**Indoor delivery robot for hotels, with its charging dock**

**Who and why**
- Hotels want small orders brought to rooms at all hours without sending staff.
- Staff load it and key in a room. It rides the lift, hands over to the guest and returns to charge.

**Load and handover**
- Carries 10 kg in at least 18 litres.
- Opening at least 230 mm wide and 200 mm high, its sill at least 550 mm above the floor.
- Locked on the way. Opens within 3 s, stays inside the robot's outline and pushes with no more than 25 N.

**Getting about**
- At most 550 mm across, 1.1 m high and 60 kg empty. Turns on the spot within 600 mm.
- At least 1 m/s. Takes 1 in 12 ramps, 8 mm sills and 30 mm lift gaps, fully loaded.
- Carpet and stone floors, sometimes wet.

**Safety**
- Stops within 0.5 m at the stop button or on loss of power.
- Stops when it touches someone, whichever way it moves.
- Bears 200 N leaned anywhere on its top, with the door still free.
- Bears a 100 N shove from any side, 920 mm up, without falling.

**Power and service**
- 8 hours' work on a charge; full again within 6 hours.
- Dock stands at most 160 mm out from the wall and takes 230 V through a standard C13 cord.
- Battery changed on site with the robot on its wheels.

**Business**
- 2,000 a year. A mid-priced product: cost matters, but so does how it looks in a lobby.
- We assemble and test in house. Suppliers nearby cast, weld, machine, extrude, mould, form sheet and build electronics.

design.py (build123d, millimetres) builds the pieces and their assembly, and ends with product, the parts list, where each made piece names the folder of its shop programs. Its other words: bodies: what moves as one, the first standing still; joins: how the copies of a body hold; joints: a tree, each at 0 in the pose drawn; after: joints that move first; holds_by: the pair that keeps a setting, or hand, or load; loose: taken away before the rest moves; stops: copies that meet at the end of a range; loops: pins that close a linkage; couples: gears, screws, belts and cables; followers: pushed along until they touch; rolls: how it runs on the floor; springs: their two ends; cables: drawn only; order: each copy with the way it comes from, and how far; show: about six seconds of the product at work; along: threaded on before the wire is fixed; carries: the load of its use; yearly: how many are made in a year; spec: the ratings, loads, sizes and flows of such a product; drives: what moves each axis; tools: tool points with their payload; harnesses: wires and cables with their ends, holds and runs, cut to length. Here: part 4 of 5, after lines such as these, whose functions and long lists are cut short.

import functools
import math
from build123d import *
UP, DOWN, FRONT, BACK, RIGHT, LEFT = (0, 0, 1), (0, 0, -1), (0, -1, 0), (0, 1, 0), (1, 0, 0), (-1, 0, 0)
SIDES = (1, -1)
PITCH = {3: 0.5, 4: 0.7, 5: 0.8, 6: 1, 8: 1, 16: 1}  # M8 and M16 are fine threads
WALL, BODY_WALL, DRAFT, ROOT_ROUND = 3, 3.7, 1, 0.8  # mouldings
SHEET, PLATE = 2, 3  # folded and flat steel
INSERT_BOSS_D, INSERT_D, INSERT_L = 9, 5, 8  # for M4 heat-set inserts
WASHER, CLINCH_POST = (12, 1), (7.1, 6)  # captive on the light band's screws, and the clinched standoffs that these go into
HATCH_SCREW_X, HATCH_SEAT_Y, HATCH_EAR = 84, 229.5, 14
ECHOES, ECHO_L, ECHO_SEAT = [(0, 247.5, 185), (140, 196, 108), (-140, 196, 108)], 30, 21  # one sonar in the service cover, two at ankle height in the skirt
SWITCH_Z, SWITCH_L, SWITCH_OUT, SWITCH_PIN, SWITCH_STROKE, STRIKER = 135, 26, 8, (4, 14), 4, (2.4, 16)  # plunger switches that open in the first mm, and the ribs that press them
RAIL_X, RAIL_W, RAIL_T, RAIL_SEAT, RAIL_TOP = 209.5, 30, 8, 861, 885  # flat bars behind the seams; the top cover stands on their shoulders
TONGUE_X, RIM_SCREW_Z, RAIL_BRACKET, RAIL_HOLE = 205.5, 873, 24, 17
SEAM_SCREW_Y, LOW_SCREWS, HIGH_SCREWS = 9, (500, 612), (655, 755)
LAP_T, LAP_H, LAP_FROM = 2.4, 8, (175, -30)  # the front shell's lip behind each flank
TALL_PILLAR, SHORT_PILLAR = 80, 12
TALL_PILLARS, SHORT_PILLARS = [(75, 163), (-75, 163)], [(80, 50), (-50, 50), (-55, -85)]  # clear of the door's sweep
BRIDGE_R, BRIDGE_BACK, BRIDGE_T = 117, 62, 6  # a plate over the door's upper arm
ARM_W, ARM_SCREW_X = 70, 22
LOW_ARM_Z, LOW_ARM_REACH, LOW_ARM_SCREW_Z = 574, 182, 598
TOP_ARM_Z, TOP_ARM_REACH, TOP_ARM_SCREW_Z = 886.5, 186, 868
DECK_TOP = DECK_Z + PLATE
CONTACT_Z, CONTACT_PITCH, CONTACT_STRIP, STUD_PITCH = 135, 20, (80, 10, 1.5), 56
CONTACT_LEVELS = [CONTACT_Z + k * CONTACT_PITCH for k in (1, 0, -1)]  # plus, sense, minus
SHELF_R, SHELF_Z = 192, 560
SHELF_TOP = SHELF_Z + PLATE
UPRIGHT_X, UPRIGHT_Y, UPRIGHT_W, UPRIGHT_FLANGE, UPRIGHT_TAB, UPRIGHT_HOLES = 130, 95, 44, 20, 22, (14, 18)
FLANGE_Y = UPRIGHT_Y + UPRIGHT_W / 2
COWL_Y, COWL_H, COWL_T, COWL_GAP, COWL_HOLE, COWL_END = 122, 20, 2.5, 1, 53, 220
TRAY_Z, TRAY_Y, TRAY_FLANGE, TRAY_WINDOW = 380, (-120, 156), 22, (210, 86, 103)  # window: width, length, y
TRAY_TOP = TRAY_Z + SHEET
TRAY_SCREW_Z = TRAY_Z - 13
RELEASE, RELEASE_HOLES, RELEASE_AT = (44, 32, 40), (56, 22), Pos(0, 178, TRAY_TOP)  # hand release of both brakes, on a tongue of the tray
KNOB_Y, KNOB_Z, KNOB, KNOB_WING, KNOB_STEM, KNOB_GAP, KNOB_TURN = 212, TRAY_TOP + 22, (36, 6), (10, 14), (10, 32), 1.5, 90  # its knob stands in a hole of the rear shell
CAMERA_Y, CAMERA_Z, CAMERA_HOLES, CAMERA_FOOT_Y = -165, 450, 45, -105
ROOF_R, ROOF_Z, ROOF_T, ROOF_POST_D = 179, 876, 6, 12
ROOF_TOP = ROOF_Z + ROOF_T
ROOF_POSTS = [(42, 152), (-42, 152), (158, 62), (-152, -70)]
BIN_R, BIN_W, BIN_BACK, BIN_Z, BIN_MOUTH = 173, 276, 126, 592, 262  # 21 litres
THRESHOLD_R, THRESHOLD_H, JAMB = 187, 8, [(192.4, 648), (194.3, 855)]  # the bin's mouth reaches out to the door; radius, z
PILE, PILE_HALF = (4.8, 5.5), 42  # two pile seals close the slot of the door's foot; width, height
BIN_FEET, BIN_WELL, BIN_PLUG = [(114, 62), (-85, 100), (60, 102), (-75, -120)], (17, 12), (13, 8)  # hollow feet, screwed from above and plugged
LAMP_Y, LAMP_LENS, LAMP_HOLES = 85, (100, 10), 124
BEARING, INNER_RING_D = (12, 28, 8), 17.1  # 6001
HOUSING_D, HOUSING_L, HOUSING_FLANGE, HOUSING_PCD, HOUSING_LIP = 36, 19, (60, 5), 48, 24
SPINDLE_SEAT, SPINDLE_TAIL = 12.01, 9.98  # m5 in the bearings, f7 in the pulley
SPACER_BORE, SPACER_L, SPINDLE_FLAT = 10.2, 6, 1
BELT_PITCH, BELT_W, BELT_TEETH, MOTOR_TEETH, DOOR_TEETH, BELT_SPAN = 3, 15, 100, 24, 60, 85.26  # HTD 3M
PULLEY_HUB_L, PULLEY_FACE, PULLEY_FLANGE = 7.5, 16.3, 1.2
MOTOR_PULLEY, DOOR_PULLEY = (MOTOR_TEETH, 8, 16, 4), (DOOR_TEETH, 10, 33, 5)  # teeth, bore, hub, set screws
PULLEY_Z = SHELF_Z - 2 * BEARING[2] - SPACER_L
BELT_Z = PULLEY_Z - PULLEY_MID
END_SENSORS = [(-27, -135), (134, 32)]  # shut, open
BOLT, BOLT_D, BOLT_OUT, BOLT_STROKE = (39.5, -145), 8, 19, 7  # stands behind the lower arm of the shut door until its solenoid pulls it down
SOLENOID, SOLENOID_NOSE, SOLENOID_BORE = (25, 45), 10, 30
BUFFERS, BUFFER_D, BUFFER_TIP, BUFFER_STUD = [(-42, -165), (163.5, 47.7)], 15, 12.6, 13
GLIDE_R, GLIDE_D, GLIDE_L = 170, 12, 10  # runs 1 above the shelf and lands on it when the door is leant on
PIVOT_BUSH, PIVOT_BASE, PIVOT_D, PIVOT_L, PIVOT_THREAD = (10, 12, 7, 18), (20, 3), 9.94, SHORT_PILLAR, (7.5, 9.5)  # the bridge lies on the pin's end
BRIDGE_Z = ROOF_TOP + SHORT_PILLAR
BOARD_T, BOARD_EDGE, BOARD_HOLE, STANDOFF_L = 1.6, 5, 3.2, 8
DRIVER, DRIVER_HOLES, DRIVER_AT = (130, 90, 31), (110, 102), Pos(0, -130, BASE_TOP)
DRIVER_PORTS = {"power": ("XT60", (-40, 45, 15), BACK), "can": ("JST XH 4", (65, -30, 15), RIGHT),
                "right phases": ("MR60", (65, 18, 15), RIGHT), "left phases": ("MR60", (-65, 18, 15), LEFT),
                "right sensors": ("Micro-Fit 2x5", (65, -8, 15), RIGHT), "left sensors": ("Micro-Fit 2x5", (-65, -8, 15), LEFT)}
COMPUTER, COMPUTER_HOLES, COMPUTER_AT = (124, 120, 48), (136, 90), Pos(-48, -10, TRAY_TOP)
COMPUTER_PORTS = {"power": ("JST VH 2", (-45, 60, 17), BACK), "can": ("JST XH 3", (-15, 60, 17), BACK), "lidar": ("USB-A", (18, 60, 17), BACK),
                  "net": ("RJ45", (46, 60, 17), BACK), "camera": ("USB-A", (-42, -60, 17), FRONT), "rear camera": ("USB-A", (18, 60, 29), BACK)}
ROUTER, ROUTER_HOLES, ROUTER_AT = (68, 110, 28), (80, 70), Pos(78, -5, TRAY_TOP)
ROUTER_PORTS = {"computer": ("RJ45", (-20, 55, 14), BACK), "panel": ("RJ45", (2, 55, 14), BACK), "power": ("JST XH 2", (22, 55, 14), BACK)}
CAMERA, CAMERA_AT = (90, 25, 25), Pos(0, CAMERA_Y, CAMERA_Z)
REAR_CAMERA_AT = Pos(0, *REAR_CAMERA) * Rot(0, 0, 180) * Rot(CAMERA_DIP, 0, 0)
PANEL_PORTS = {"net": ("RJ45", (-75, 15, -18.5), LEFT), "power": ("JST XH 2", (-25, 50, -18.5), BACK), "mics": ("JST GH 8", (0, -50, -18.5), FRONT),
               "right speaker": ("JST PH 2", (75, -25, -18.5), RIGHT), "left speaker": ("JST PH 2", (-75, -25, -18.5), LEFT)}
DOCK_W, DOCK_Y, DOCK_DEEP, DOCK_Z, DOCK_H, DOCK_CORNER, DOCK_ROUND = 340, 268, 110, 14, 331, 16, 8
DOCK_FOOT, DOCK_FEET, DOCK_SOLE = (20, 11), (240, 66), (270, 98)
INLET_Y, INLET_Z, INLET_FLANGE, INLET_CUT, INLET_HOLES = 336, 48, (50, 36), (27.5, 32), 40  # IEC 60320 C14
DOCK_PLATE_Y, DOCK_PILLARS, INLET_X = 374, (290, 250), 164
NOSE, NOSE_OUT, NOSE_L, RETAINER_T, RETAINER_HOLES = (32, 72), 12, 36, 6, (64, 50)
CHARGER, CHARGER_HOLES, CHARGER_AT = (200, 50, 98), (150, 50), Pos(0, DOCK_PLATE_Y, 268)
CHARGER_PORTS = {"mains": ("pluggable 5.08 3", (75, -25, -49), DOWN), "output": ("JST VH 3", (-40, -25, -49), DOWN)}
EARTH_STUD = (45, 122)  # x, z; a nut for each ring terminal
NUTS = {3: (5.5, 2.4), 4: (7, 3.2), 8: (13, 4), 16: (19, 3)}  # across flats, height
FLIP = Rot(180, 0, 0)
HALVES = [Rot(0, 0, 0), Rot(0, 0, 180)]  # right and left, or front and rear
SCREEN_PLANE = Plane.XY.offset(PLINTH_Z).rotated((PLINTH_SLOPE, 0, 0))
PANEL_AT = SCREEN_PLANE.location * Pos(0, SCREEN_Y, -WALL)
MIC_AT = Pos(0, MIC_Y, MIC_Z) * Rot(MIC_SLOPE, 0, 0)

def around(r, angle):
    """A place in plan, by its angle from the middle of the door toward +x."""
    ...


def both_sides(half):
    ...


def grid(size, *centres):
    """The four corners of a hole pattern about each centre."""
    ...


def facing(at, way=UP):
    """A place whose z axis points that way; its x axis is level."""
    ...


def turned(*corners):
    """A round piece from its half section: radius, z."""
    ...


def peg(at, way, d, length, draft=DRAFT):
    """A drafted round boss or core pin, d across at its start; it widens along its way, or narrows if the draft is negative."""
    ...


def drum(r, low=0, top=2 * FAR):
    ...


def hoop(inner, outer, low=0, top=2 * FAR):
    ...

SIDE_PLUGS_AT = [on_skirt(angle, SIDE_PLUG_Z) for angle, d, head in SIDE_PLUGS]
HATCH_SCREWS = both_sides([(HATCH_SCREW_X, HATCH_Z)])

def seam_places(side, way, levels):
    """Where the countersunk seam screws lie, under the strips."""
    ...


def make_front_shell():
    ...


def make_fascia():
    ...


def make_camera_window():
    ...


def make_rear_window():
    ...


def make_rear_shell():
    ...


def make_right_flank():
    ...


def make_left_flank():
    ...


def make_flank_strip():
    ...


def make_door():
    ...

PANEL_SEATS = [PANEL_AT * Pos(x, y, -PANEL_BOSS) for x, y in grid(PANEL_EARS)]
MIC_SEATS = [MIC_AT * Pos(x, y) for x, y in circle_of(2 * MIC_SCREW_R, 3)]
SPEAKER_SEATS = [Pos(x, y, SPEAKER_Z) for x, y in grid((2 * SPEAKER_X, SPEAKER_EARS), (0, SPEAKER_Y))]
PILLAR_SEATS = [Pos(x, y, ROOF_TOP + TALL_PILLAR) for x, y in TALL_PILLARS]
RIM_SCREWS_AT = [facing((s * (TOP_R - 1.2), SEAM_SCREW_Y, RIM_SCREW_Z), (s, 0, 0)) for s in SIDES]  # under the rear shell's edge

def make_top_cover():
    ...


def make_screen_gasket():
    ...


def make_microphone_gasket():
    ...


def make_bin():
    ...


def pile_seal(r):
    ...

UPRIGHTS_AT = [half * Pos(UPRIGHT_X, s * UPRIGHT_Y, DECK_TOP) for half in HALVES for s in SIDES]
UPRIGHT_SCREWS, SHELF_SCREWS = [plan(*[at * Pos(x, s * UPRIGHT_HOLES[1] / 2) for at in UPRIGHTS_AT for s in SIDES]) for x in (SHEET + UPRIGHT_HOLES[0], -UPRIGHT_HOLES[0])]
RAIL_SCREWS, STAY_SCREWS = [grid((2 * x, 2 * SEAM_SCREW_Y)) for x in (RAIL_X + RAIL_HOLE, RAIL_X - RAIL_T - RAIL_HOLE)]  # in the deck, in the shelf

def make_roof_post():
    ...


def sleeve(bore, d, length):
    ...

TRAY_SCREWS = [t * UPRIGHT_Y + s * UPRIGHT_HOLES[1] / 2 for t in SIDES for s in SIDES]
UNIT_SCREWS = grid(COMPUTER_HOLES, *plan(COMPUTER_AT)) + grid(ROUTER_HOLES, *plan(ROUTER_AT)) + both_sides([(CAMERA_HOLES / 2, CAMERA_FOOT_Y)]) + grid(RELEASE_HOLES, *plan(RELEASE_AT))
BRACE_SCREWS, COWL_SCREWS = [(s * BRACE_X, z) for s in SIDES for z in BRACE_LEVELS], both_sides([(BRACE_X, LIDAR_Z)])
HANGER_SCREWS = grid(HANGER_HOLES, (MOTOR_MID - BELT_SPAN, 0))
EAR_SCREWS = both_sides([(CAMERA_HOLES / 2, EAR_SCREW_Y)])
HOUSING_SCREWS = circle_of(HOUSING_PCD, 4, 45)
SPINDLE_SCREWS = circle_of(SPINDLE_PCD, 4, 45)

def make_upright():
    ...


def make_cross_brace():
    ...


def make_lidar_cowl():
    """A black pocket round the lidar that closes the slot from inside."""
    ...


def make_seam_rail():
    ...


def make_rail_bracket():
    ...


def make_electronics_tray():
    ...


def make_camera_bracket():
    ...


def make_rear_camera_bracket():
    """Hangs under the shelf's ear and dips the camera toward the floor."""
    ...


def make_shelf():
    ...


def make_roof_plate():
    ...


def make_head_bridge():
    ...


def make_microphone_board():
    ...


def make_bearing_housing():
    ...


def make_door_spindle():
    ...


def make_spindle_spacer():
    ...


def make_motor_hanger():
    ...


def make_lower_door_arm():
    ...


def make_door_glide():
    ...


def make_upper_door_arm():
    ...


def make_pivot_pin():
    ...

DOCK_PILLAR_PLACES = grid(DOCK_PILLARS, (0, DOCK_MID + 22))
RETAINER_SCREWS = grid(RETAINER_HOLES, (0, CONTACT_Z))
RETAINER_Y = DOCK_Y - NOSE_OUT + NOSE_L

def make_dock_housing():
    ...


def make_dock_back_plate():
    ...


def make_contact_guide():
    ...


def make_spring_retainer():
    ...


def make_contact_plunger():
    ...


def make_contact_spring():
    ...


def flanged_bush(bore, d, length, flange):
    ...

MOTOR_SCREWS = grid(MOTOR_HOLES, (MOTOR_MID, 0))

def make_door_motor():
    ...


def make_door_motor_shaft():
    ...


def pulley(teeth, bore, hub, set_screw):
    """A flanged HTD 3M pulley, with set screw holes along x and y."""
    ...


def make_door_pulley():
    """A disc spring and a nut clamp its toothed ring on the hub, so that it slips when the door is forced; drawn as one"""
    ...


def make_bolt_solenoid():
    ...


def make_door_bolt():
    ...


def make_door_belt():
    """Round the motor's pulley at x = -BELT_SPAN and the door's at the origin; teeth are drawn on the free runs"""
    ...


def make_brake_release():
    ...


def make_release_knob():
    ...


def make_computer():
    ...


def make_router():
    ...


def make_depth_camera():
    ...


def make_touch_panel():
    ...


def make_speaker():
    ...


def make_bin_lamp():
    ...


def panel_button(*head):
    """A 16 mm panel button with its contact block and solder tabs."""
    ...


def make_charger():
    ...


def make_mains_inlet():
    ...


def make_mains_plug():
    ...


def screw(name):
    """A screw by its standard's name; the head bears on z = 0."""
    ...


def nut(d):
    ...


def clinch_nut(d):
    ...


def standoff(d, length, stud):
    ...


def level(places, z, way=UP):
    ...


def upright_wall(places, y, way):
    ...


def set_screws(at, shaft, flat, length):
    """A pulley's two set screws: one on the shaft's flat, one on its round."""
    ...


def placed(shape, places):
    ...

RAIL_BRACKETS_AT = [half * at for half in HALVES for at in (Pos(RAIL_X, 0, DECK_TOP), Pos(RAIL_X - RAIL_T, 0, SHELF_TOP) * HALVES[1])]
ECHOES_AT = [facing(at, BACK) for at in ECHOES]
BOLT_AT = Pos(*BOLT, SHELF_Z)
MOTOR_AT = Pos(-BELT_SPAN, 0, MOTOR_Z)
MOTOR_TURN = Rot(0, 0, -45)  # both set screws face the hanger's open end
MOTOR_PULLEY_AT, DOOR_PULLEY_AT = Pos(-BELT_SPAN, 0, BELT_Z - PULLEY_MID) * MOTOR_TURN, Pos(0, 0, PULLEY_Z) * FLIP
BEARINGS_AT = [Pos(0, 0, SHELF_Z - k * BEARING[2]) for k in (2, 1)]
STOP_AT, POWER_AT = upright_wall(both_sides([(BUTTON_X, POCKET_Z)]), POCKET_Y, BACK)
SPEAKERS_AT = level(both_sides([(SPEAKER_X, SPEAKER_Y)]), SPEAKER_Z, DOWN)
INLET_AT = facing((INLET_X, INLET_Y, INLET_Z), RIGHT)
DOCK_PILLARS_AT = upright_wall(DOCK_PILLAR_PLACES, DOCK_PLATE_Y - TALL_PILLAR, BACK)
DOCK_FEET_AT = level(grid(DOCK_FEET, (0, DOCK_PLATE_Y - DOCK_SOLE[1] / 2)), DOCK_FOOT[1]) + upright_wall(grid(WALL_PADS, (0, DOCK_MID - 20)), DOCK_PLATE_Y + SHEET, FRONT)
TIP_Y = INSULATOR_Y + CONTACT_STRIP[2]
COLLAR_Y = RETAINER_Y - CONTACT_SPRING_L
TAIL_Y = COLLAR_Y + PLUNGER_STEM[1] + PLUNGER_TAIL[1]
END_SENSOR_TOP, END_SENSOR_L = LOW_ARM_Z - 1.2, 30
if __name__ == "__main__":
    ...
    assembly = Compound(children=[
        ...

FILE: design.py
        *placed(make_upright(), UPRIGHTS_AT),  # Upright
        *placed(clinch_nut(5), level(SHELF_SCREWS, SHELF_Z - SHEET, DOWN)),  # Upright nut

        *placed(clinch_nut(4), upright_wall(BRACE_SCREWS, SHEET - FLANGE_Y, BACK)),  # Brace nut
        *placed(clinch_nut(4), upright_wall(COWL_SCREWS, FLANGE_Y - SHEET, FRONT)),  # Cowl nut
        *placed(screw("ISO7380 M5x8"), level(UPRIGHT_SCREWS, DECK_TOP + SHEET)),  # Upright screw
        Pos() * make_lidar_cowl(),  # Lidar cowl-1
        *placed(screw("ISO7380 M4x12"), upright_wall(COWL_SCREWS, COWL_Y + COWL_T, BACK)),  # Cowl screw
        facing((0, -FLANGE_Y, 0), FRONT) * make_cross_brace(),  # Cross brace-1
        *placed(screw("ISO7380 M4x6"), upright_wall(BRACE_SCREWS, -FLANGE_Y - SHEET, FRONT)),  # Brace screw
        *placed(make_seam_rail(), [half * Pos(RAIL_X, 0, DECK_TOP) for half in HALVES]),  # Seam rail
        *placed(make_rail_bracket(), RAIL_BRACKETS_AT),  # Rail bracket
        *placed(screw("ISO7380 M4x10"), [at * facing((SHEET, s * SEAM_SCREW_Y, RAIL_HOLE), RIGHT) for at in RAIL_BRACKETS_AT for s in SIDES]),  # Rail bracket screw
        *placed(screw("ISO7380 M4x8"), level(RAIL_SCREWS, DECK_TOP + SHEET) + level(STAY_SCREWS, SHELF_TOP + SHEET)),  # Rail screw
        Pos(0, 0, TRAY_Z) * make_electronics_tray(),  # Electronics tray-1
        *placed(clinch_nut(4), [half * facing((UPRIGHT_X - SHEET, y, TRAY_SCREW_Z), LEFT) for half in HALVES for y in TRAY_SCREWS]),  # Tray nut
        *placed(clinch_nut(4), level(UNIT_SCREWS, TRAY_Z, DOWN)),  # Unit nut
        *placed(screw("ISO7380 M4x6"), [half * facing((UPRIGHT_X + SHEET, y, TRAY_SCREW_Z), RIGHT) for half in HALVES for y in TRAY_SCREWS]),  # Tray screw
        COMPUTER_AT * make_computer(),  # Computer-1
        ROUTER_AT * make_router(),  # Router-1
        RELEASE_AT * make_brake_release(),  # Brake release-1
        facing((0, KNOB_Y, KNOB_Z), BACK) * make_release_knob(),  # Release knob-1
        Pos(0, CAMERA_Y, TRAY_TOP) * make_camera_bracket(),  # Camera bracket-1
        *placed(screw("ISO7380 M4x6"), level(UNIT_SCREWS, TRAY_TOP + SHEET)),  # Unit screw
        *placed(make_depth_camera(), [CAMERA_AT, REAR_CAMERA_AT]),  # Depth camera
        *placed(screw("ISO7380 M3x6"), [at * facing((s * CAMERA_HOLES / 2, SHEET, 0), BACK) for at in (CAMERA_AT, REAR_CAMERA_AT) for s in SIDES]),  # Camera screw
        Pos(0, 0, SHELF_Z) * make_rear_camera_bracket(),  # Rear camera bracket-1
        *placed(clinch_nut(4), level(EAR_SCREWS, SHELF_Z - SHEET, DOWN)),  # Ear nut
        *placed(screw("ISO7380 M4x8"), level(EAR_SCREWS, SHELF_TOP)),  # Ear screw
        Pos(0, 0, SHELF_Z) * make_shelf(),  # Shelf-1
        *placed(clinch_nut(4), level(HOUSING_SCREWS + HANGER_SCREWS, SHELF_TOP) + level(BUFFERS + BIN_FEET + STAY_SCREWS, SHELF_Z, DOWN)),  # Shelf nut
        *placed(screw("ISO7380 M5x8"), level(SHELF_SCREWS, SHELF_TOP)),  # Shelf screw
        Pos(0, 0, SHELF_Z) * make_bearing_housing(),  # Bearing housing-1
        *placed(sleeve(INNER_RING_D + 1, *BEARING[1:]), BEARINGS_AT),  # Bearing outer ring
        *placed(sleeve(BEARING[0], INNER_RING_D, BEARING[2]), BEARINGS_AT),  # Bearing inner ring
        *placed(screw("ISO4762 M4x10"), level(HOUSING_SCREWS, SHELF_Z - HOUSING_FLANGE[1], DOWN)),  # Housing screw
        Pos(0, 0, LOW_ARM_Z) * make_door_spindle(),  # Door spindle-1
        Pos(0, 0, PULLEY_Z) * make_spindle_spacer(),  # Spindle spacer-1
        DOOR_PULLEY_AT * make_door_pulley(),  # Door pulley-1
        *placed(screw("ISO4026 M5x10"), set_screws(DOOR_PULLEY_AT, SPINDLE_TAIL, SPINDLE_FLAT, 10)),  # Door pulley screw
        Pos(-BELT_SPAN, 0, SHELF_Z) * make_motor_hanger(),  # Motor hanger-1
        *placed(screw("ISO7380 M4x8"), level(HANGER_SCREWS, SHELF_Z - SHEET, DOWN)),  # Hanger screw
        MOTOR_AT * make_door_motor(),  # Door motor-1
        MOTOR_AT * MOTOR_TURN * make_door_motor_shaft(),  # Door motor shaft-1
        *placed(screw("ISO7380 M4x6"), [MOTOR_AT * p for p in level(MOTOR_SCREWS, SHEET)]),  # Motor screw
        MOTOR_PULLEY_AT * pulley(*MOTOR_PULLEY),  # Motor pulley-1
        *placed(screw("ISO4026 M4x5"), set_screws(MOTOR_PULLEY_AT, MOTOR_PULLEY[1], 1, 5)),  # Motor pulley screw
        Pos(0, 0, BELT_Z) * make_door_belt(),  # Door belt-1
        Pos(0, 0, LOW_ARM_Z) * make_lower_door_arm(),  # Lower door arm-1
        *placed(clinch_nut(4), upright_wall(both_sides([(ARM_SCREW_X, LOW_ARM_SCREW_Z)]), SHEET - LOW_ARM_REACH, BACK)),  # Arm nut
        facing((0, -GLIDE_R, LOW_ARM_Z), DOWN) * make_door_glide(),  # Door glide-1
        Pos(0, -GLIDE_R, LOW_ARM_Z + SHEET) * screw("TAPPING 2.9x9.5"),  # Glide screw-1
        *placed(screw("ISO7380 M4x8"), level(SPINDLE_SCREWS, LOW_ARM_Z + SHEET)),  # Arm screw
        *placed(drum(8 / 2, -END_SENSOR_L, 0), level(END_SENSORS, END_SENSOR_TOP)),  # End sensor
        *placed(nut(8), level(END_SENSORS, SHELF_TOP)),  # End sensor nut
        *placed(turned((0, -BUFFER_STUD), (2, -BUFFER_STUD), (2, 0), (BUFFER_D / 2, 0), (BUFFER_TIP / 2, BUFFER_D, 1), (0, BUFFER_D)), level(BUFFERS, SHELF_TOP)),  # Door buffer
        BOLT_AT * make_bolt_solenoid(),  # Bolt solenoid-1
        BOLT_AT * make_door_bolt(),  # Door bolt-1
        Pos() * make_bin(),  # Bin-1
        Pos() * pile_seal(THRESHOLD_R),  # Threshold seal-1
        *placed(hoop(2, INSERT_D / 2, -INSERT_L, 0), [p * FLIP for p in PILLAR_SEATS] + upright_wall(HATCH_SCREWS, HATCH_SEAT_Y, BACK) + DOCK_PILLARS_AT),  # Insert
        *placed(screw("ISO7380 M4x10"), level(BIN_FEET, SHELF_TOP + WALL)),  # Bin screw
        *placed(peg((0, 0, 0), UP, *BIN_PLUG), level(BIN_FEET, BIN_Z + WALL - BIN_PLUG[1])),  # Bin plug
        *placed(make_roof_post(), level(ROOF_POSTS, SHELF_TOP)),  # Roof post
        *placed(screw("ISO7380 M6x16"), level(ROOF_POSTS, SHELF_Z, DOWN)),  # Post screw
        Pos(0, 0, ROOF_Z) * make_roof_plate(),  # Roof plate-1
        *placed(screw("ISO7380 M6x20"), level(ROOF_POSTS, ROOF_TOP)),  # Roof screw
        Pos(0, LAMP_Y, ROOF_TOP) * Rot(0, 0, 90) * make_bin_lamp(),  # Bin lamp-1
        *placed(screw("ISO7380 M3x8"), level(both_sides([(LAMP_HOLES / 2, LAMP_Y)]), ROOF_TOP + WALL)),  # Lamp screw
        Pos(0, 0, ROOF_TOP) * make_pivot_pin(),  # Pivot pin-1
        facing((0, 0, ROOF_Z), DOWN) * screw("ISO7380 M5x12"),  # Pivot screw-1
        facing((0, 0, TOP_ARM_Z), DOWN) * flanged_bush(*PIVOT_BUSH),  # Pivot bush-1
        Pos(0, 0, TOP_ARM_Z) * make_upper_door_arm(),  # Upper door arm-1
        Pos() * make_door(),  # Door-1
        *placed(screw("TAPPING 2.9x9.5"), upright_wall(both_sides([(ARM_SCREW_X, TOP_ARM_SCREW_Z)]), SHEET - TOP_ARM_REACH, BACK)),  # Door head screw
        *placed(screw("ISO7380 M4x8"), upright_wall(both_sides([(ARM_SCREW_X, LOW_ARM_SCREW_Z)]), -LOW_ARM_REACH - WALL, FRONT)),  # Door foot screw
        Pos() * make_top_cover(),  # Top cover-1
        PANEL_AT * FLIP * make_screen_gasket(),  # Screen gasket-1
        PANEL_AT * make_touch_panel(),  # Touch panel-1
        *placed(make_speaker(), SPEAKERS_AT),  # Speaker
        *placed(screw("TAPPING 2.9x9.5"), [p * FLIP * Pos(0, 0, t) for seats, t in ((PANEL_SEATS, SHEET), (SPEAKER_SEATS, WALL)) for p in seats]),  # Head screw
        MIC_AT * make_microphone_gasket(),  # Microphone gasket-1
        MIC_AT * Rot(0, 180, 0) * make_microphone_board(),  # Microphone board-1
        *placed(screw("TAPPING 2.2x6.5"), [p * FLIP * Pos(0, 0, BOARD_T) for p in MIC_SEATS]),  # Microphone screw
        *placed(standoff(4, TALL_PILLAR, 8), [p * FLIP for p in PILLAR_SEATS] + DOCK_PILLARS_AT),  # Tall pillar
        *placed(standoff(4, SHORT_PILLAR, 6), level(SHORT_PILLARS, ROOF_TOP)),  # Short pillar
        Pos(0, 0, BRIDGE_Z) * make_head_bridge(),  # Head bridge-1
        *placed(screw("ISO7380 M4x12"), level(SHORT_PILLARS, BRIDGE_Z + BRIDGE_T)),  # Bridge screw
        *placed(screw("ISO10642 M3x8"), RIM_SCREWS_AT),  # Rim screw
        *placed(screw("ISO7380 M4x12"), level(TALL_PILLARS, ROOF_Z, DOWN)),  # Top screw
        Pos() * make_front_shell(),  # Front shell-1
        Pos() * make_fascia(),  # Fascia-1
        Pos() * make_camera_window(),  # Camera window-1
        Pos() * pile_seal(THRESHOLD_R + PILE[1]),  # Sill seal-1
        Pos() * make_rear_shell(),  # Rear shell-1
        Pos() * make_rear_window(),  # Rear window-1
        STOP_AT * panel_button((10, 0), (10, 5), (7, 5), (7, 13), (15, 13, 1.5), (15, 26, 6), (0, 27)),  # Stop button-1
        POWER_AT * panel_button((9.5, 0), (9.5, 1), (8.5, 2), (6.5, 2), (6.5, 1.5), (6, 1.5), (6, 3), (0, 3)),  # Power button-1
        *placed(nut(16), [p * Pos(0, 0, -WALL) * FLIP for p in (STOP_AT, POWER_AT, *ECHOES_AT)] + level([BOLT], SHELF_TOP)),  # Button nut
        Pos() * make_right_flank(),  # Right flank-1
        Pos() * make_left_flank(),  # Left flank-1
        *placed(screw("ISO10642 M3x10"), [p for s in SIDES for t in SIDES for p in seam_places(s, t, LOW_SCREWS + HIGH_SCREWS)]),  # Seam screw
        *placed(make_flank_strip(), HALVES),  # Flank strip
        Pos() * make_dock_housing(),  # Dock housing-1
        *placed(peg((0, 0, 0), DOWN, *DOCK_FOOT, -8), DOCK_FEET_AT),  # Dock foot
        facing((0, DOCK_Y - NOSE_OUT, CONTACT_Z), FRONT) * make_contact_guide(),  # Contact guide-1
        *placed(make_contact_plunger(), upright_wall([(0, z) for z in CONTACT_LEVELS], TIP_Y, BACK)),  # Contact plunger
        *placed(make_contact_spring(), upright_wall([(0, z) for z in CONTACT_LEVELS], COLLAR_Y, BACK)),  # Contact spring
        facing((0, RETAINER_Y, CONTACT_Z), BACK) * make_spring_retainer(),  # Spring retainer-1
        *placed(screw("TAPPING 2.9x13"), upright_wall(RETAINER_SCREWS, RETAINER_Y + RETAINER_T, BACK)),  # Retainer screw
        *placed(screw("ISO7380 M3x6"), upright_wall([(0, z) for z in CONTACT_LEVELS], TAIL_Y, BACK)),  # Plunger screw
        Pos(0, DOCK_PLATE_Y, 0) * make_dock_back_plate(),  # Dock back plate-1
        *placed(screw("ISO7380 M4x8"), upright_wall(DOCK_PILLAR_PLACES, DOCK_PLATE_Y + SHEET, BACK)),  # Back plate screw
        CHARGER_AT * make_charger(),  # Charger-1
        *placed(screw("ISO7380 M4x8"), upright_wall(grid(CHARGER_HOLES, (0, CHARGER_AT.position.Z)), DOCK_PLATE_Y + SHEET, BACK)),  # Charger screw
        INLET_AT * make_mains_inlet(),  # Mains inlet-1
        INLET_AT * make_mains_plug(),  # Mains plug-1
        *placed(clinch_nut(3), [INLET_AT * Pos(s * INLET_HOLES / 2, 0, -SHEET) * FLIP for s in SIDES]),  # Inlet nut
        *placed(screw("ISO10642 M3x8"), [INLET_AT * Pos(s * INLET_HOLES / 2, 0, WALL) for s in SIDES]),  # Inlet screw
        *placed(drum(4 / 2, 0, 12), upright_wall([EARTH_STUD], DOCK_PLATE_Y + SHEET, FRONT)),  # Earth stud
        *placed(nut(4), [p for k in (0, 1) for p in upright_wall([EARTH_STUD], DOCK_PLATE_Y - k * NUTS[4][1], FRONT)]),  # Earth nut
    ])


# ---------------------------------------------------------------- product


def copies(name, last, first=1):
    return [f"{name}-{k}" for k in range(first, last + 1)]


def thread(d, start, end, male=False):
    return {"male": male, "d": d, "pitch": PITCH[d], "from": list(start), "to": list(end)}


def unit(name, material, finish, grams, *threads, **more):
    return {"bought": name, "material": material, "finish": finish, "grams": grams, **({"threads": list(threads)} if threads else {}), **more}


WHITE, BLACK = "#f4f3ee plastic", "#0c0d10 plastic"
MADE = [
    (["Front shell", "Rear shell", "Right flank", "Left flank", "Top cover"], "ABS", WHITE),
    (["Front skirt", "Rear skirt", "Service cover"], "PC-ABS", WHITE),
    (["Light band"], "PC", "#30f0c8 plastic"),
    (["Door", "Fascia"], "PC", BLACK),
    (["Camera window", "Rear window"], "PC", "#16121a plastic"),
    (["Flank strip"], "acrylic", BLACK),
    (["Bin"], "ABS", "light grey plastic"),
    (["Lidar cowl"], "ABS", BLACK),
    (["Dock housing"], "ABS V0", WHITE),
    (["Strip insulator", "Contact guide"], "PC-ABS V0", BLACK),
    (["Spring retainer", "Door glide", "Bar saddle", "Bar shoe"], "acetal (POM)", "white plastic"),
    (["Base plate", "Deck", "Shelf", "Axle cap", "Upright", "Cross brace", "Lower door arm", "Upper door arm"], "mild steel S235", "zinc steel"),
    (["Battery tray", "Battery gate", "Rail bracket", "Electronics tray", "Lidar bracket", "Camera bracket", "Rear camera bracket", "Motor hanger", "Dock back plate"], "steel DC01", "zinc steel"),
    (["Deck post", "Roof post", "Axle block", "Bearing housing", "Spindle spacer", "Seam rail"], "aluminium 6061-T6", "aluminium"),
    (["Roof plate", "Head bridge"], "aluminium 5052-H32", "aluminium"),
    (["Guide rod"], "hardened shaft steel", "steel"),
    (["Anti-roll bar"], "steel C45", "zinc steel"),
    (["Door spindle", "Pivot pin"], "stainless steel 303", "stainless steel"),
    (["Suspension spring"], "spring steel", "blackened steel"),
    (["Contact spring", "Bumper spring"], "stainless steel 304", "stainless steel"),
    (["Bump stop", "Droop stop"], "rubber NR", "black rubber"),
    (["Battery pad", "Battery cushion", "Screen gasket", "Microphone gasket"], "foam", "black foam"),
    (["Charging strip"], "brass C260", "nickel"),
    (["Contact plunger"], "brass C360", "nickel"),
    (["Power board", "Control board", "Door board", "Microphone board"], "FR4", "green"),
]
STANDARD = {  # machine screws and set screws are bought with a nylon locking patch, which these names don't say
    "ISO4762 M6x20": ["Base screw"], "ISO4762 M6x16": ["Deck screw"], "ISO4762 M5x20": ["Cap screw"],
    "ISO4762 M4x30": ["Bar screw"], "ISO4762 M4x10": ["Housing screw"], "ISO4762 M4x8": ["Skirt screw"], "ISO4762 M4x6": ["Skirt peg"],
    "ISO7380 M6x20": ["Roof screw"], "ISO7380 M6x16": ["Post screw"], "ISO7380 M5x12": ["Pivot screw", "Gate screw"], "ISO7380 M5x8": ["Castor screw", "Upright screw", "Shelf screw"],
    "ISO7380 M4x12": ["Cowl screw", "Bridge screw", "Top screw"], "ISO7380 M4x10": ["Bin screw", "Service screw", "Rail bracket screw"],
    "ISO7380 M4x8": ["Battery screw", "Driver screw", "Lidar bracket screw", "Rail screw", "Hanger screw", "Arm screw", "Door foot screw", "Back plate screw", "Charger screw", "Ear screw"],
    "ISO7380 M4x6": ["Brace screw", "Tray screw", "Unit screw", "Motor screw"],
    "ISO7380 M3x8": ["Drop sensor screw", "Range sensor screw", "Lidar screw", "Lamp screw"], "ISO7380 M3x6": ["Board screw", "Camera screw", "Plunger screw"],
    "ISO10642 M3x10": ["Seam screw"], "ISO10642 M3x8": ["Rim screw", "Inlet screw"],
    "ISO4026 M5x10": ["Door pulley screw"], "ISO4026 M4x5": ["Motor pulley screw"],
    "TAPPING 2.9x13": ["Retainer screw"], "TAPPING 2.9x9.5": ["Insulator screw", "Glide screw", "Door head screw", "Head screw"], "TAPPING 2.2x6.5": ["Microphone screw"],
    "STUD M3x12": ["Strip stud"], "STUD M4x12": ["Earth stud"], "STANDOFF M4x6": ["Band standoff"], "ISO4035 M8x1": ["End sensor nut", "Switch nut"],
    "ISO4032 M3": ["Strip nut", "Terminal nut"], "ISO4032 M4": ["Earth nut"],  # drawn home, without the thickness of the ring terminals under them
    "CLINCH M5": ["Frame nut", "Upright nut"], "CLINCH M4": ["Deck nut", "Brace nut", "Cowl nut", "Tray nut", "Unit nut", "Shelf nut", "Arm nut", "Ear nut", "Battery nut", "Gate nut"],
    "CLINCH M3": ["Lidar nut", "Inlet nut", "Range sensor nut"],
    "INSERT M4x8": ["Insert"],
    "BEARING 6001": ["Bearing outer ring", "Bearing inner ring"],  # sealed; drawn without balls and seals
}
HUB_MOTOR = "hub servo motor 6.5 inch, 24 V 200 W, 5 N m rated, 15 N m peak, with Hall sensors, encoder and spring-applied brake 5 N m, 8 W, with cable release"
CASTOR = "swivel castor, top plate 60 x 60, 63 x 22 polyurethane, 40 kg"
GEAR_MOTOR = "5840 self-locking worm gear motor 24 V 0.6 A, 30 rpm, 1.8 N m, D-shaft 8 x 25, solder tags"  # gearbox and can are drawn as one
LOCK = "locking solenoid 24 V 6 W, nose M16 x 1, 8 mm bolt, stroke 7, sprung out, with leads"
SEAL = "self-adhesive pile weather strip 4.8 x 5.5, cut to length"
HAND_RELEASE = "quarter-turn brake release control with detents, interlock switch, lead and two Bowden cables"
LIMIT_SWITCH = "plunger limit switch M8 x 1 x 26, stroke 4, sprung out, 1 NC, with lead"


def standoff_unit(d, length, stud, grams):
    return unit(f"male-female hexagon standoff M{d} x {length} + {stud}, brass", "brass", "brass", grams, thread(d, (0, 0, 0), (0, 0, -stud), True), thread(d, (0, 0, length), (0, 0, length - 2 * d)))


def pulley_unit(teeth, bore, hub, set_screw, grams, more=""):
    threads = [thread(set_screw, *[Vector(way) * d / 2 + (0, 0, PULLEY_HUB_L / 2) for d in (bore, hub)]) for way in (RIGHT, BACK)]
    return unit(f"timing pulley HTD 3M, {teeth} teeth, {BELT_W} mm belt, bore {bore}{more}", "aluminium 6061", "aluminium", grams, *threads)


UNITS = {
    "Hub stator": unit(HUB_MOTOR, "steel", "steel", 1600),
    "Hub brake": unit(HUB_MOTOR, "steel", "blackened steel", 350),
    "Hub bearing": unit(HUB_MOTOR, "steel", "chrome", 40),
    "Hub rotor": unit(HUB_MOTOR, "aluminium", "dark grey paint", 950),
    "Tyre": unit(HUB_MOTOR, "rubber", "black rubber", 370),
    "Castor plate": unit(CASTOR, "zinc steel", "zinc steel", 86),
    "Castor fork": unit(CASTOR, "zinc steel", "zinc steel", 105),
    "Castor wheel": unit(CASTOR, "polyurethane", "grey plastic", 60),
    "Guide bush": unit("steel-backed PTFE bush 12 x 14 x 12, flange 20", "mild steel strip with sintered bronze and PTFE lining", "tin-plated steel", 4.9),  # drawn without its butt joint
    **dict.fromkeys(("Pivot bush", "Cable bush"), unit("flanged plain bush 10 x 12 x 7, flange 18, plastic", "filled pa6 with solid lubricant", "dark grey plastic", 0.6)),
    "Battery": unit("LiFePO4 battery pack 25.6 V 30 Ah, with 40 A protection board, thermistor, coulomb counter on CAN and XT60 lead", "PVC", "#1f5fc0 plastic", 7000),
    "Wheel driver": unit("dual hub servo driver 24 V, 2 x 15 A, 30 A peak, CAN, two brake outputs with their own supply", "aluminium", "black paint", 450),
    "Computer": unit("embedded computer 12 V 20 W with fan, CAN, USB and Ethernet", "aluminium", "dark grey paint", 1100),
    "Router": unit("router 12 V 4 W, 4G, Wi-Fi and lift radio, with three aerials", "steel", "black paint", 350),
    "Lidar": unit("time-of-flight lidar 25 m, 5 V 2 W, with USB lead", "PC", BLACK, 180),
    "Depth camera": unit("depth camera 5 V 2 W, USB-C", "aluminium", "aluminium", 75, *[thread(3, (s * CAMERA_HOLES / 2, 0, 0), (s * CAMERA_HOLES / 2, -5, 0)) for s in SIDES]),
    "Range sensor": unit("ultrasonic range sensor 5 V 0.3 W, serial, with socket", "ABS", BLACK, 30),
    "Bumper switch": unit(LIMIT_SWITCH, "brass", "nickel", 12, thread(8, (0, 0, 0), (0, 0, -SWITCH_L), True)),
    "Switch plunger": unit(LIMIT_SWITCH, "stainless steel", "stainless steel", 1.4),
    "Brake release": unit(HAND_RELEASE, "zinc alloy", "zinc alloy", 220),
    "Release knob": unit(HAND_RELEASE, "pa6", "yellow plastic", 15),
    "Rear sonar": unit("ultrasonic sensor M16 x 1 x 30, 5 V 0.1 W, with lead", "ABS", BLACK, 12, thread(16, (0, 0, 0), (0, 0, -ECHO_L), True)),
    "Drop sensor": unit("infrared drop sensor 5 V 0.1 W, with lead", "ABS", BLACK, 8),
    "End sensor": unit("inductive proximity sensor M8 x 1 x 30, 10 to 30 V, NPN, 2 mm, with lead", "brass", "nickel", 15, thread(8, (0, 0, 0), (0, 0, -END_SENSOR_L), True)),
    "Touch panel": unit("touch panel computer 8 inch, 12 V 10 W, with audio amplifier", "glass", "#46545e plastic", 600),
    "Speaker": unit("box loudspeaker 100 x 45 x 16, 4 ohm 3 W, with leads", "ABS", BLACK, 55),
    "Bin lamp": unit("LED light bar 24 V 2 W, with leads", "PC", "white plastic", 20),
    "LED strip": unit("addressable RGB LED strip 12 V 5 W, 0.7 m, polyurethane potted, with lead", "polyurethane", "white plastic", 28),
    "Stop button": unit("emergency stop button 16 mm, 30 mm head, twist release, 2 NC, 5 A", "pa6", "red plastic", 16, thread(16, (0, 0, 0), (0, 0, -10), True)),
    "Power button": unit("latching push button switch 16 mm, 3 A", "stainless steel", "stainless steel", 14, thread(16, (0, 0, 0), (0, 0, -10), True)),
    "Button nut": unit("panel nut M16 x 1", "brass", "nickel", 3, thread(16, (0, 0, 0), (0, 0, 3))),
    "Door motor": unit(GEAR_MOTOR, "zinc alloy", "zinc alloy", 390, *[thread(4, (x, y, 0), (x, y, -6)) for x, y in MOTOR_SCREWS]),
    "Door motor shaft": unit(GEAR_MOTOR, "steel", "steel", 19),
    "Motor pulley": pulley_unit(*MOTOR_PULLEY, 19),
    "Door pulley": pulley_unit(*DOOR_PULLEY, 165, ", on a friction slip hub set to 4 N m"),
    "Bolt solenoid": unit(LOCK, "steel", "zinc steel", 130, thread(16, (0, 0, 0), (0, 0, SOLENOID_NOSE), True)),
    "Door bolt": unit(LOCK, "stainless steel", "stainless steel", 16),
    "Threshold seal": unit(SEAL, "felt", "black felt", 2),
    "Sill seal": unit(SEAL, "felt", "black felt", 2),
    "Door belt": unit(f"timing belt round-tooth {BELT_PITCH} mm, {BELT_W} wide, endless, {BELT_PITCH * BELT_TEETH} long, {BELT_TEETH} teeth", "rubber", "black rubber", 12, flexible=True),
    "Door buffer": unit("tapered rubber buffer 15 x 15, stud M4 x 13", "rubber", "black rubber", 6, thread(4, (0, 0, 0), (0, 0, -BUFFER_STUD), True)),
    "Band screw": unit("button head screw M4 x 10 with captive washer 12 x 1", "steel", "zinc steel", 2.1, thread(4, (0, 0, 0), (0, 0, WASHER[1] - 10), True)),
    "Bumper bolt": unit("shoulder screw 6 x 20, M5, ISO 7379, 12.9", "alloy steel 12.9", "blackened steel", 8.2, thread(5, (0, 0, -2.4), (0, 0, -9.5), True)),
    "Small skirt plug": unit("hole plug 10 mm, flat head 13, panel 0.8 to 3.2", "pa66", "black plastic", 0.5),
    "Large skirt plug": unit("hole plug 16 mm, flat head 20, panel 0.8 to 3.2", "pa66", "grey plastic", 1),
    "Guide bolt": unit("hex flange bolt M5 x 16, class 8.8, zinc plated, DIN 6921", "steel, class 8.8", "zinc steel", 4.9, thread(5, (0, 0, 0), (0, 0, -16), True)),
    "Grommet": unit("rubber grommet for a 30 mm hole, 30 x 24, 3 mm panel", "rubber", "black rubber", 4.5, flexible=True),
    "Roof grommet": unit("rubber grommet for a 30 mm hole, 30 x 24, 6 mm panel", "rubber", "black rubber", 5.5, flexible=True),
    "Board standoff": standoff_unit(3, STANDOFF_L, 6, 1.8),
    "Tall pillar": standoff_unit(4, TALL_PILLAR, 8, 28),
    "Short pillar": standoff_unit(4, SHORT_PILLAR, 6, 4.2),
    "Bin plug": unit("tapered rubber plug 13 x 8", "rubber", "grey rubber", 1.3),
    "Charger": unit("enclosed battery charger 230 V to 29.2 V 8 A, output enabled by a sense contact", "aluminium", "aluminium", 1100, *[thread(4, (x, 0, z), (x, -7, z)) for x, z in grid(CHARGER_HOLES)]),
    "Mains inlet": unit("IEC appliance inlet C14, 10 A, with fuse, screwed, 4.8 mm tabs", "pa6", BLACK, 18),
    "Mains plug": unit("IEC C13 plug, 10 A, moulded on the mains cord", "PVC", BLACK, 22),
    "Dock foot": {"bought": "FOOT 20x11"},
}


def put(names, way=UP, travel=30):
    return {"put": [names] if isinstance(names, str) else names, "from": list(way), "travel": travel}


def aside(name, steps, way, travel):
    """A group that is built on the bench, then brought in."""
    return [{"group": name, "steps": steps}, put("@" + name, way, travel)]


def clinched(sheet, *nuts):
    """A sheet piece and the nuts that are pressed into it; each lot is its names, then its moves outward."""
    return [{"put": [sheet]}, *[{"put": names, "path": [list(move) for move in moves]} for names, *moves in nuts]]


def upright_unit(k, nuts, x, y):
    return aside(f"upright {k}", clinched(f"Upright-{k}", (copies("Upright nut", 2 * k, 2 * k - 1), (0, 0, -360)), (nuts, (0, 10 * y, 0), (30 * x, 0, 0))), UP, 100)


def wheel_unit(k):
    return aside(f"wheel unit {k}", [
        {"put": [f"Axle block-{k}"]},
        put(copies("Guide bush", 4 * k, 4 * k - 3)[::2]), put(copies("Guide bush", 4 * k, 4 * k - 2)[::2], DOWN, 60),
        put([f"Hub stator-{k}", f"Hub brake-{k}", f"Hub rotor-{k}", f"Tyre-{k}", *copies("Hub bearing", 2 * k, 2 * k - 1)], DOWN, 160),
        put(f"Axle cap-{k}", DOWN, 90), put(copies("Cap screw", 4 * k, 4 * k - 3), DOWN, 90),
    ], UP, 240)


def rail_unit(k, out, inward):
    return aside(f"rail {k}", [
        {"put": [f"Seam rail-{k}"]},
        put(f"Rail bracket-{2 * k - 1}", out), put(copies("Rail bracket screw", 4 * k - 2, 4 * k - 3), out, 50),
        put(f"Rail bracket-{2 * k}", inward), put(copies("Rail bracket screw", 4 * k, 4 * k - 1), inward, 50),
    ], out, 80)


OFF_CAMERA = Plane(REAR_CAMERA_AT).y_dir
OFF_PANEL, OFF_MICS = -SCREEN_PLANE.z_dir, -Plane(MIC_AT).z_dir
ORDER = [
    {"put": ["Base plate-1"]},
    put(copies("Deck post", 6) + copies("Guide rod", 4), UP, 110), put(copies("Base screw", 6) + copies("Skirt peg", 2), DOWN, 110),
    *[put([f"Bumper switch-{k}", f"Switch plunger-{k}"], FRONT, 40) for k in (1, 2)], put(copies("Switch nut", 2), BACK, 60),
    *[put([f"Castor plate-{k}", f"Castor fork-{k}", f"Castor wheel-{k}"], DOWN, 60) for k in range(1, 5)], put(copies("Castor screw", 16), DOWN, 100),
    put(copies("Droop stop", 4), UP, 140), *wheel_unit(1), *wheel_unit(2), put(copies("Guide bolt", 4), DOWN, 110),  # tightened once the blocks have aligned the rods
    put(copies("Bump stop", 4), UP, 80), put(copies("Suspension spring", 4), UP, 90),
    put(copies("Bar saddle", 2), DOWN, 90), *aside("anti-roll bar", [{"put": ["Anti-roll bar-1"]}, put("Bar shoe-1", RIGHT), put("Bar shoe-2", LEFT)], DOWN, 90),
    put(copies("Bar saddle", 4, 3), DOWN, 90), put(copies("Bar screw", 8), DOWN, 100),
    put(["Wheel driver-1", *copies("Drop sensor", 4), *copies("Board standoff", 4), "Board standoff-13"], UP, 140), put("Power board-1", UP, 140),
    put(copies("Driver screw", 4) + copies("Drop sensor screw", 8) + copies("Board screw", 4) + ["Board screw-13"], UP, 140),
    *aside("deck", [
        *clinched("Deck-1", (copies("Deck nut", 8) + copies("Frame nut", 8) + copies("Band standoff", 6), (0, 0, -20)), (copies("Battery nut", 6), (0, 0, 20))), put(copies("Battery pad", 2), DOWN),
        *aside("battery tray", [{"put": ["Battery tray-1"]}, put(copies("Battery cushion", 6), UP, 100)], DOWN, 30), put(copies("Battery screw", 6), DOWN, 100),
    ], UP, 130),
    put(copies("Guide bolt", 8, 5)), put(copies("Deck screw", 6)), put(copies("Grommet", 4) + copies("Cable bush", 2)),
    *aside("lidar bracket", clinched("Lidar bracket-1", (copies("Lidar nut", 4), (0, 0, -50))), UP, 50),
    put(copies("Board standoff", 8, 5), UP, 50), put(["Lidar-1", "Control board-1"], UP, 50),
    put(copies("Lidar bracket screw", 4) + copies("Lidar screw", 4) + copies("Board screw", 8, 5), UP, 100),
    *upright_unit(1, ["Cowl nut-1"], 1, -1), *upright_unit(2, copies("Brace nut", 2), 1, 1), *upright_unit(3, copies("Brace nut", 4, 3), -1, 1), *upright_unit(4, ["Cowl nut-2"], -1, -1),

    put(copies("Upright screw", 8), UP, 360), {"put": ["Lidar cowl-1"], "path": [[0, 0, 30], [0, 220, 0]]}, put(copies("Cowl screw", 2), BACK, 140),
    *aside("tray", [
        *clinched("Electronics tray-1", (copies("Unit nut", 14), (0, 0, -40)), (copies("Tray nut", 4), (-6, 0, 0), (0, 0, -40)), (copies("Tray nut", 8, 5), (6, 0, 0), (0, 0, -40))),
        put(["Computer-1", "Router-1", "Camera bracket-1"]), put(["Brake release-1", "Release knob-1"], UP, 150), put(copies("Unit screw", 14), UP, 150),
        put("Depth camera-1", FRONT), put(copies("Camera screw", 2), BACK, 30),
    ], FRONT, 420),
    put(copies("Tray screw", 4), RIGHT, 130), put(copies("Tray screw", 8, 5), LEFT, 130),
    put("Cross brace-1", FRONT, 140), put(copies("Brace screw", 4), FRONT, 140),
    *aside("shelf", [
        {"put": ["Bearing housing-1"]}, *[put([f"Bearing outer ring-{k}", f"Bearing inner ring-{k}"]) for k in (1, 2)],
        *aside("shelf plate", clinched("Shelf-1", (copies("Shelf nut", 8), (0, 0, 20)), (copies("Shelf nut", 18, 9), (0, 0, -20))), UP, 30),
        put(copies("Housing screw", 4), DOWN), put("Door spindle-1", UP, 60), put("Spindle spacer-1", DOWN), put("Door pulley-1", DOWN),
        put("Door pulley screw-1", RIGHT, 200), put("Door pulley screw-2", FRONT, 200),
        put(copies("Roof post", 4)), put(copies("Post screw", 4), DOWN, 110),
        *aside("door motor", [
            {"put": ["Motor hanger-1"]}, put(["Door motor-1", "Door motor shaft-1"], DOWN), put(copies("Motor screw", 4), UP, 70), put("Motor pulley-1", UP, 60),
            put("Motor pulley screw-1", (*around(1, 45), 0), 60), put("Motor pulley screw-2", (*around(1, 135), 0), 60),
        ], DOWN, 60),
        {"put": ["Door belt-1"], "in_place": "wound"},  # an endless belt, slipped slack over both pulleys and tensioned by the hanger's slots
        put(copies("Hanger screw", 4), DOWN, 100),
        put(copies("End sensor", 2) + copies("Board standoff", 12, 9), DOWN, 110), put("Door board-1", DOWN, 90), put(copies("Board screw", 12, 9), DOWN, 90),
        put(copies("End sensor nut", 2) + copies("Door buffer", 2), UP, 330), put("Grommet-5", UP, 330),
        put(["Bolt solenoid-1", "Door bolt-1"], DOWN, 120), put("Button nut-6", UP, 330),
        *aside("rear camera", [
            *clinched("Rear camera bracket-1", (copies("Ear nut", 2), (0, 0, -50))), put("Depth camera-2", -OFF_CAMERA, 50), put(copies("Camera screw", 4, 3), OFF_CAMERA),
        ], DOWN, 110),
        put(copies("Ear screw", 2), UP, 330),
        *aside("lower arm", [*clinched("Lower door arm-1", (copies("Arm nut", 2), (0, 230, 0))), put("Door glide-1", DOWN), put("Glide screw-1", UP, 50)], UP, 330),
        put(copies("Arm screw", 4), UP, 330),
    ], UP, 320),
    put(copies("Shelf screw", 8), UP, 340), *rail_unit(1, RIGHT, LEFT), *rail_unit(2, LEFT, RIGHT), put(copies("Rail screw", 8), UP, 690),
    *aside("bin", [{"put": ["Bin-1"]}, put("Threshold seal-1", FRONT, 70)], UP, 340), put(copies("Bin screw", 4), UP, 340), put(copies("Bin plug", 4), UP, 320),
    *aside("roof", [
        {"put": ["Roof plate-1"]}, put(["Pivot pin-1", "Bin lamp-1"]), put("Pivot screw-1", DOWN), put(copies("Lamp screw", 2)), put("Roof grommet-1"), put(copies("Short pillar", 3)),
    ], UP, 30),
    put(copies("Roof screw", 4), UP, 40),
    *aside("front band", [{"put": ["Light band-1"]}, put("LED strip-1", BACK, 250)], FRONT, 260),
    *aside("rear band", [{"put": ["Light band-2"]}, put("LED strip-2", FRONT, 250)], BACK, 260),
    put(copies("Band screw", 6), UP, 100),
    {"group": "door", "steps": [{"put": ["Upper door arm-1"]}, put("Pivot bush-1", DOWN, 40), put("Door-1", FRONT, 130), put(copies("Door head screw", 2), BACK, 240)]},
    {"put": ["@door"], "path": [[0, 0, 12], [0, -300, 0]]},
    put(copies("Door foot screw", 2), FRONT, 80), put("Head bridge-1", UP, 40), put(copies("Bridge screw", 3), UP, 40),
    *aside("front shell", [{"put": ["Fascia-1"]}, put("Camera window-1", BACK, 70), put("Front shell-1", BACK, 110), put("Sill seal-1", BACK, 210)], FRONT, 260),
    *[{"put": [flank], "path": [[0, 0, LAP_H + 2], [s * 130, 0, 0]]} for flank, s in zip(("Right flank-1", "Left flank-1"), SIDES)],
    put(copies("Seam screw", 8, 5), RIGHT, 50), put(copies("Seam screw", 16, 13), LEFT, 50),
    *aside("head", [
        {"put": ["Top cover-1"]}, put(copies("Insert", 2), DOWN, 140), put("Screen gasket-1", OFF_PANEL, 150), put("Touch panel-1", OFF_PANEL, 150), put(copies("Head screw", 4), OFF_PANEL, 150),
        put(copies("Speaker", 2), DOWN, 120), put(copies("Head screw", 8, 5), DOWN, 120),
        put("Microphone gasket-1", OFF_MICS, 130), put("Microphone board-1", OFF_MICS, 130), put(copies("Microphone screw", 3), OFF_MICS, 130),
        put(copies("Tall pillar", 2), DOWN, 140),
    ], UP, 100),
    put("Rim screw-1", RIGHT, 60), put("Rim screw-2", LEFT, 60), {"put": copies("Top screw", 2), "path": [[0, 0, -70], [0, 100, 0]]},  # behind the bin, with 313 for the driver
    *aside("rear shell", [{"put": ["Rear shell-1"]}, put("Rear window-1", FRONT, 230), put(["Stop button-1", "Power button-1"], BACK, 90), put(copies("Button nut", 2), FRONT, 200)], BACK, 260),
    put(copies("Seam screw", 4), RIGHT, 50), put(copies("Seam screw", 12, 9), LEFT, 50), put("Flank strip-1", RIGHT, 50), put("Flank strip-2", LEFT, 50),
    # Battery and skirts go on last, so they come off first, with the robot on its wheels and every other panel in place.
    put("Battery-1", FRONT, 360),
    *aside("gate", [
        *clinched("Battery gate-1", (copies("Gate nut", 2) + copies("Range sensor nut", 2), (0, 50, 0))), put(copies("Battery cushion", 8, 7), BACK),
        put("Range sensor-1", FRONT), put(copies("Range sensor screw", 2), FRONT),
    ], FRONT, 80),
    put(copies("Gate screw", 4), FRONT, 80),
    *aside("front skirt", [{"put": ["Front skirt-1"]}, *[put(f"{size} skirt plug-1", Plane(at).z_dir) for size, at in zip(("Small", "Large"), SIDE_PLUGS_AT)]], FRONT, 260),
    put(copies("Skirt screw", 2), FRONT, 40),
    *aside("rear skirt", [
        {"put": ["Rear skirt-1"]}, put(copies("Insert", 4, 3), BACK, 40), put(copies("Rear sonar", 3, 2), BACK, 90), put(copies("Button nut", 5, 4) + copies("Bumper spring", 4), FRONT, 220),
    ], BACK, 260),
    put(copies("Bumper bolt", 4), BACK, 80),
    *aside("service cover", [
        {"put": ["Service cover-1"]}, put("Rear sonar-1", BACK, 50), put("Button nut-3", FRONT, 50), put("Strip insulator-1", FRONT, 50), put(copies("Insulator screw", 4), FRONT, 50),
        *[step for k in (1, 2, 3) for step in aside(f"strip {k}", [{"put": [f"Charging strip-{k}"]}, put([f"Strip stud-{k}", f"Strip stud-{k + 3}"], BACK)], BACK, 30)],
        put(copies("Strip nut", 6), FRONT, 50), put(copies("Terminal nut", 3), FRONT, 50),
    ], BACK, 50),
    put(copies("Service screw", 2), BACK, 40),
    *aside("dock", [
        {"put": ["Dock housing-1"]}, put(copies("Insert", 8, 5), BACK, 110), put("Contact guide-1", BACK, 130), put(copies("Contact plunger", 3), BACK, 140),
        put(copies("Contact spring", 3), BACK, 120), put("Spring retainer-1", BACK, 100), put(copies("Retainer screw", 4), BACK, 100),
        put(copies("Plunger screw", 3), BACK, 100), put(copies("Tall pillar", 6, 3), BACK, 100),
        *aside("dock back", [
            *clinched("Dock back plate-1", (copies("Inlet nut", 2), (-340, 0, 0))), put("Earth stud-1", BACK), put("Earth nut-1", FRONT, 110), put("Earth nut-2", FRONT, 110),
            put("Charger-1", FRONT, 80), put(copies("Charger screw", 4), BACK),
            put("Mains inlet-1", RIGHT, 50), put(copies("Inlet screw", 2), RIGHT), put(copies("Dock foot", 4), DOWN), put(copies("Dock foot", 8, 5), BACK),
        ], BACK, 90),
        put(copies("Back plate screw", 4), BACK), put("Mains plug-1", RIGHT, 40),
    ], BACK, 60),
]
BUMPER = ["Rear skirt-1", "Service cover-1", "Strip insulator-1", *copies("Service screw", 2), *copies("Insert", 4, 3), *copies("Rear sonar", 3), *copies("Button nut", 5, 3),
          *copies("Charging strip", 3), *copies("Strip stud", 6), *copies("Strip nut", 6), *copies("Terminal nut", 3), *copies("Insulator screw", 4)]
DOCK = ["Dock housing-1", "Contact guide-1", "Spring retainer-1", "Dock back plate-1", "Charger-1", "Mains inlet-1", "Mains plug-1", "Earth stud-1", *copies("Earth nut", 2), *copies("Dock foot", 8),
        *copies("Contact spring", 3), *copies("Retainer screw", 4), *copies("Back plate screw", 4), *copies("Charger screw", 4), *copies("Inlet screw", 2),
        *copies("Inlet nut", 2), *copies("Insert", 8, 5), *copies("Tall pillar", 6, 3)]

# ---------------------------------------------------------------- wiring

PINS = {  # the nets of each plug, from pin 1 on
    "battery": "GND VBAT", "drive": "GND DRIVE", "charge": "CHARGE SENSE GND", "buttons": "+24V_IN +24V STOP GND POWER_ON GND",
    "12 V": "COMPUTER_12V GND PANEL_12V GND PANEL_12V GND", "link": "CONTROL_12V GND +24V GND +5V DROP_R DROP_L ENABLE STOP DOCKED",
    "right drop": "+5V GND DROP_R", "left drop": "+5V GND DROP_L", "can": "CANH CANL GND", "bus": "+24V GND CANH CANL", "range": "+5V GND RANGE_TX RANGE_RX",
    "light": "CONTROL_12V LIGHT GND", "door motor": "MOTOR_A MOTOR_B", "shut": "+24V GND SHUT", "open": "+24V GND OPEN", "lamp": "+24V LAMP",
    "mics": "+3V3 GND CLOCK GND DATA0 DATA1 DATA2 DATA3", "signals": "CANH CANL GND RUN DRIVE_V PING ECHO ECHO_R ECHO_L BUMP", "sonar": "+5V GND PING ECHO", "bolt": "+24V BOLT",
    "front drop": "+5V GND DROP_FR +5V GND DROP_FL", "right sonar": "+5V GND PING ECHO_R", "left sonar": "+5V GND PING ECHO_L",
    "right bumper": "BUMP BUMP_LINK", "left bumper": "BUMP_LINK GND", "release": "RELEASED GND",
}
HUB_SIGNALS = "+5V GND HALL_U HALL_V HALL_W ENC_A ENC_B TEMP BRAKE_A BRAKE_B"
COLOURS = ["yellow", "green", "blue", "white", "orange", "violet", "grey", "brown", "pink"]


def socket(board, ref, **more):
    return {"board": f"{board} board-1", "ref": ref, **more}


def end(copy, at, out, by="lead", **more):
    return {"on": copy, "by": by, "at": list(at), "out": list(out), **more}


def port(copy, place, ports, name):
    plug, at, out = ports[name]
    mouth = Plane(place * facing(at, out))
    return end(copy, mouth.origin, mouth.z_dir, plug, row=list(mouth.x_dir))


def tabs(copy, place, by, pins):
    """Single terminals at these points of a piece; the wires leave along its -z."""
    spots = {pin: list((place * Pos(*at)).position) for pin, at in pins.items()}
    return end(copy, sum(map(Vector, spots.values()), Vector()) / len(spots), -Plane(place).z_dir, by, pins=spots)


def tie(copy, at, along):
    return {"tie": copy, "at": list(at), "along": list(along)}


def loom(nets, size, amps, a="a", b="b", first=1):
    """A wire for each net, from pin first of plug a onward to pin 1 of b onward; supplies are red, returns black."""
    signals, wires = iter(COLOURS), []
    for k, net in enumerate(nets.split()):
        colour = "black" if net == "GND" else "red" if net[0] == "+" or net.endswith("12V") or net in ("VBAT", "DRIVE") else next(signals)
        wires.append([net, f"{a}.{first + k}", f"{b}.{k + 1}", f"{size} {colour}", amps])
    return wires


def harness(name, after, ends, runs, wires=(), cable=None, **holds):
    """A run is its ends, holds, free lengths and points, after its cover if it has one."""
    laid = []
    for run in runs:
        via = [list(v) if isinstance(v, tuple) else v for v in run]
        laid.append(via if via[0] in {**ends, **holds} else {"cover": via[0], "via": via[1:]})
    content = {"cables": [{"kind": cable[0], "d": cable[1], "from": "a", "to": "b", "amps": cable[2]}]} if cable else {"wires": list(wires)}
    return {"name": name, "after": after, "ends": ends, "holds": holds, "runs": laid, **content}


driver_port = functools.partial(port, "Wheel driver-1", DRIVER_AT, DRIVER_PORTS)
computer_port = functools.partial(port, "Computer-1", COMPUTER_AT, COMPUTER_PORTS)
router_port = functools.partial(port, "Router-1", ROUTER_AT, ROUTER_PORTS)
panel_port = functools.partial(port, "Touch panel-1", PANEL_AT, PANEL_PORTS)
charger_port = functools.partial(port, "Charger-1", CHARGER_AT, CHARGER_PORTS)
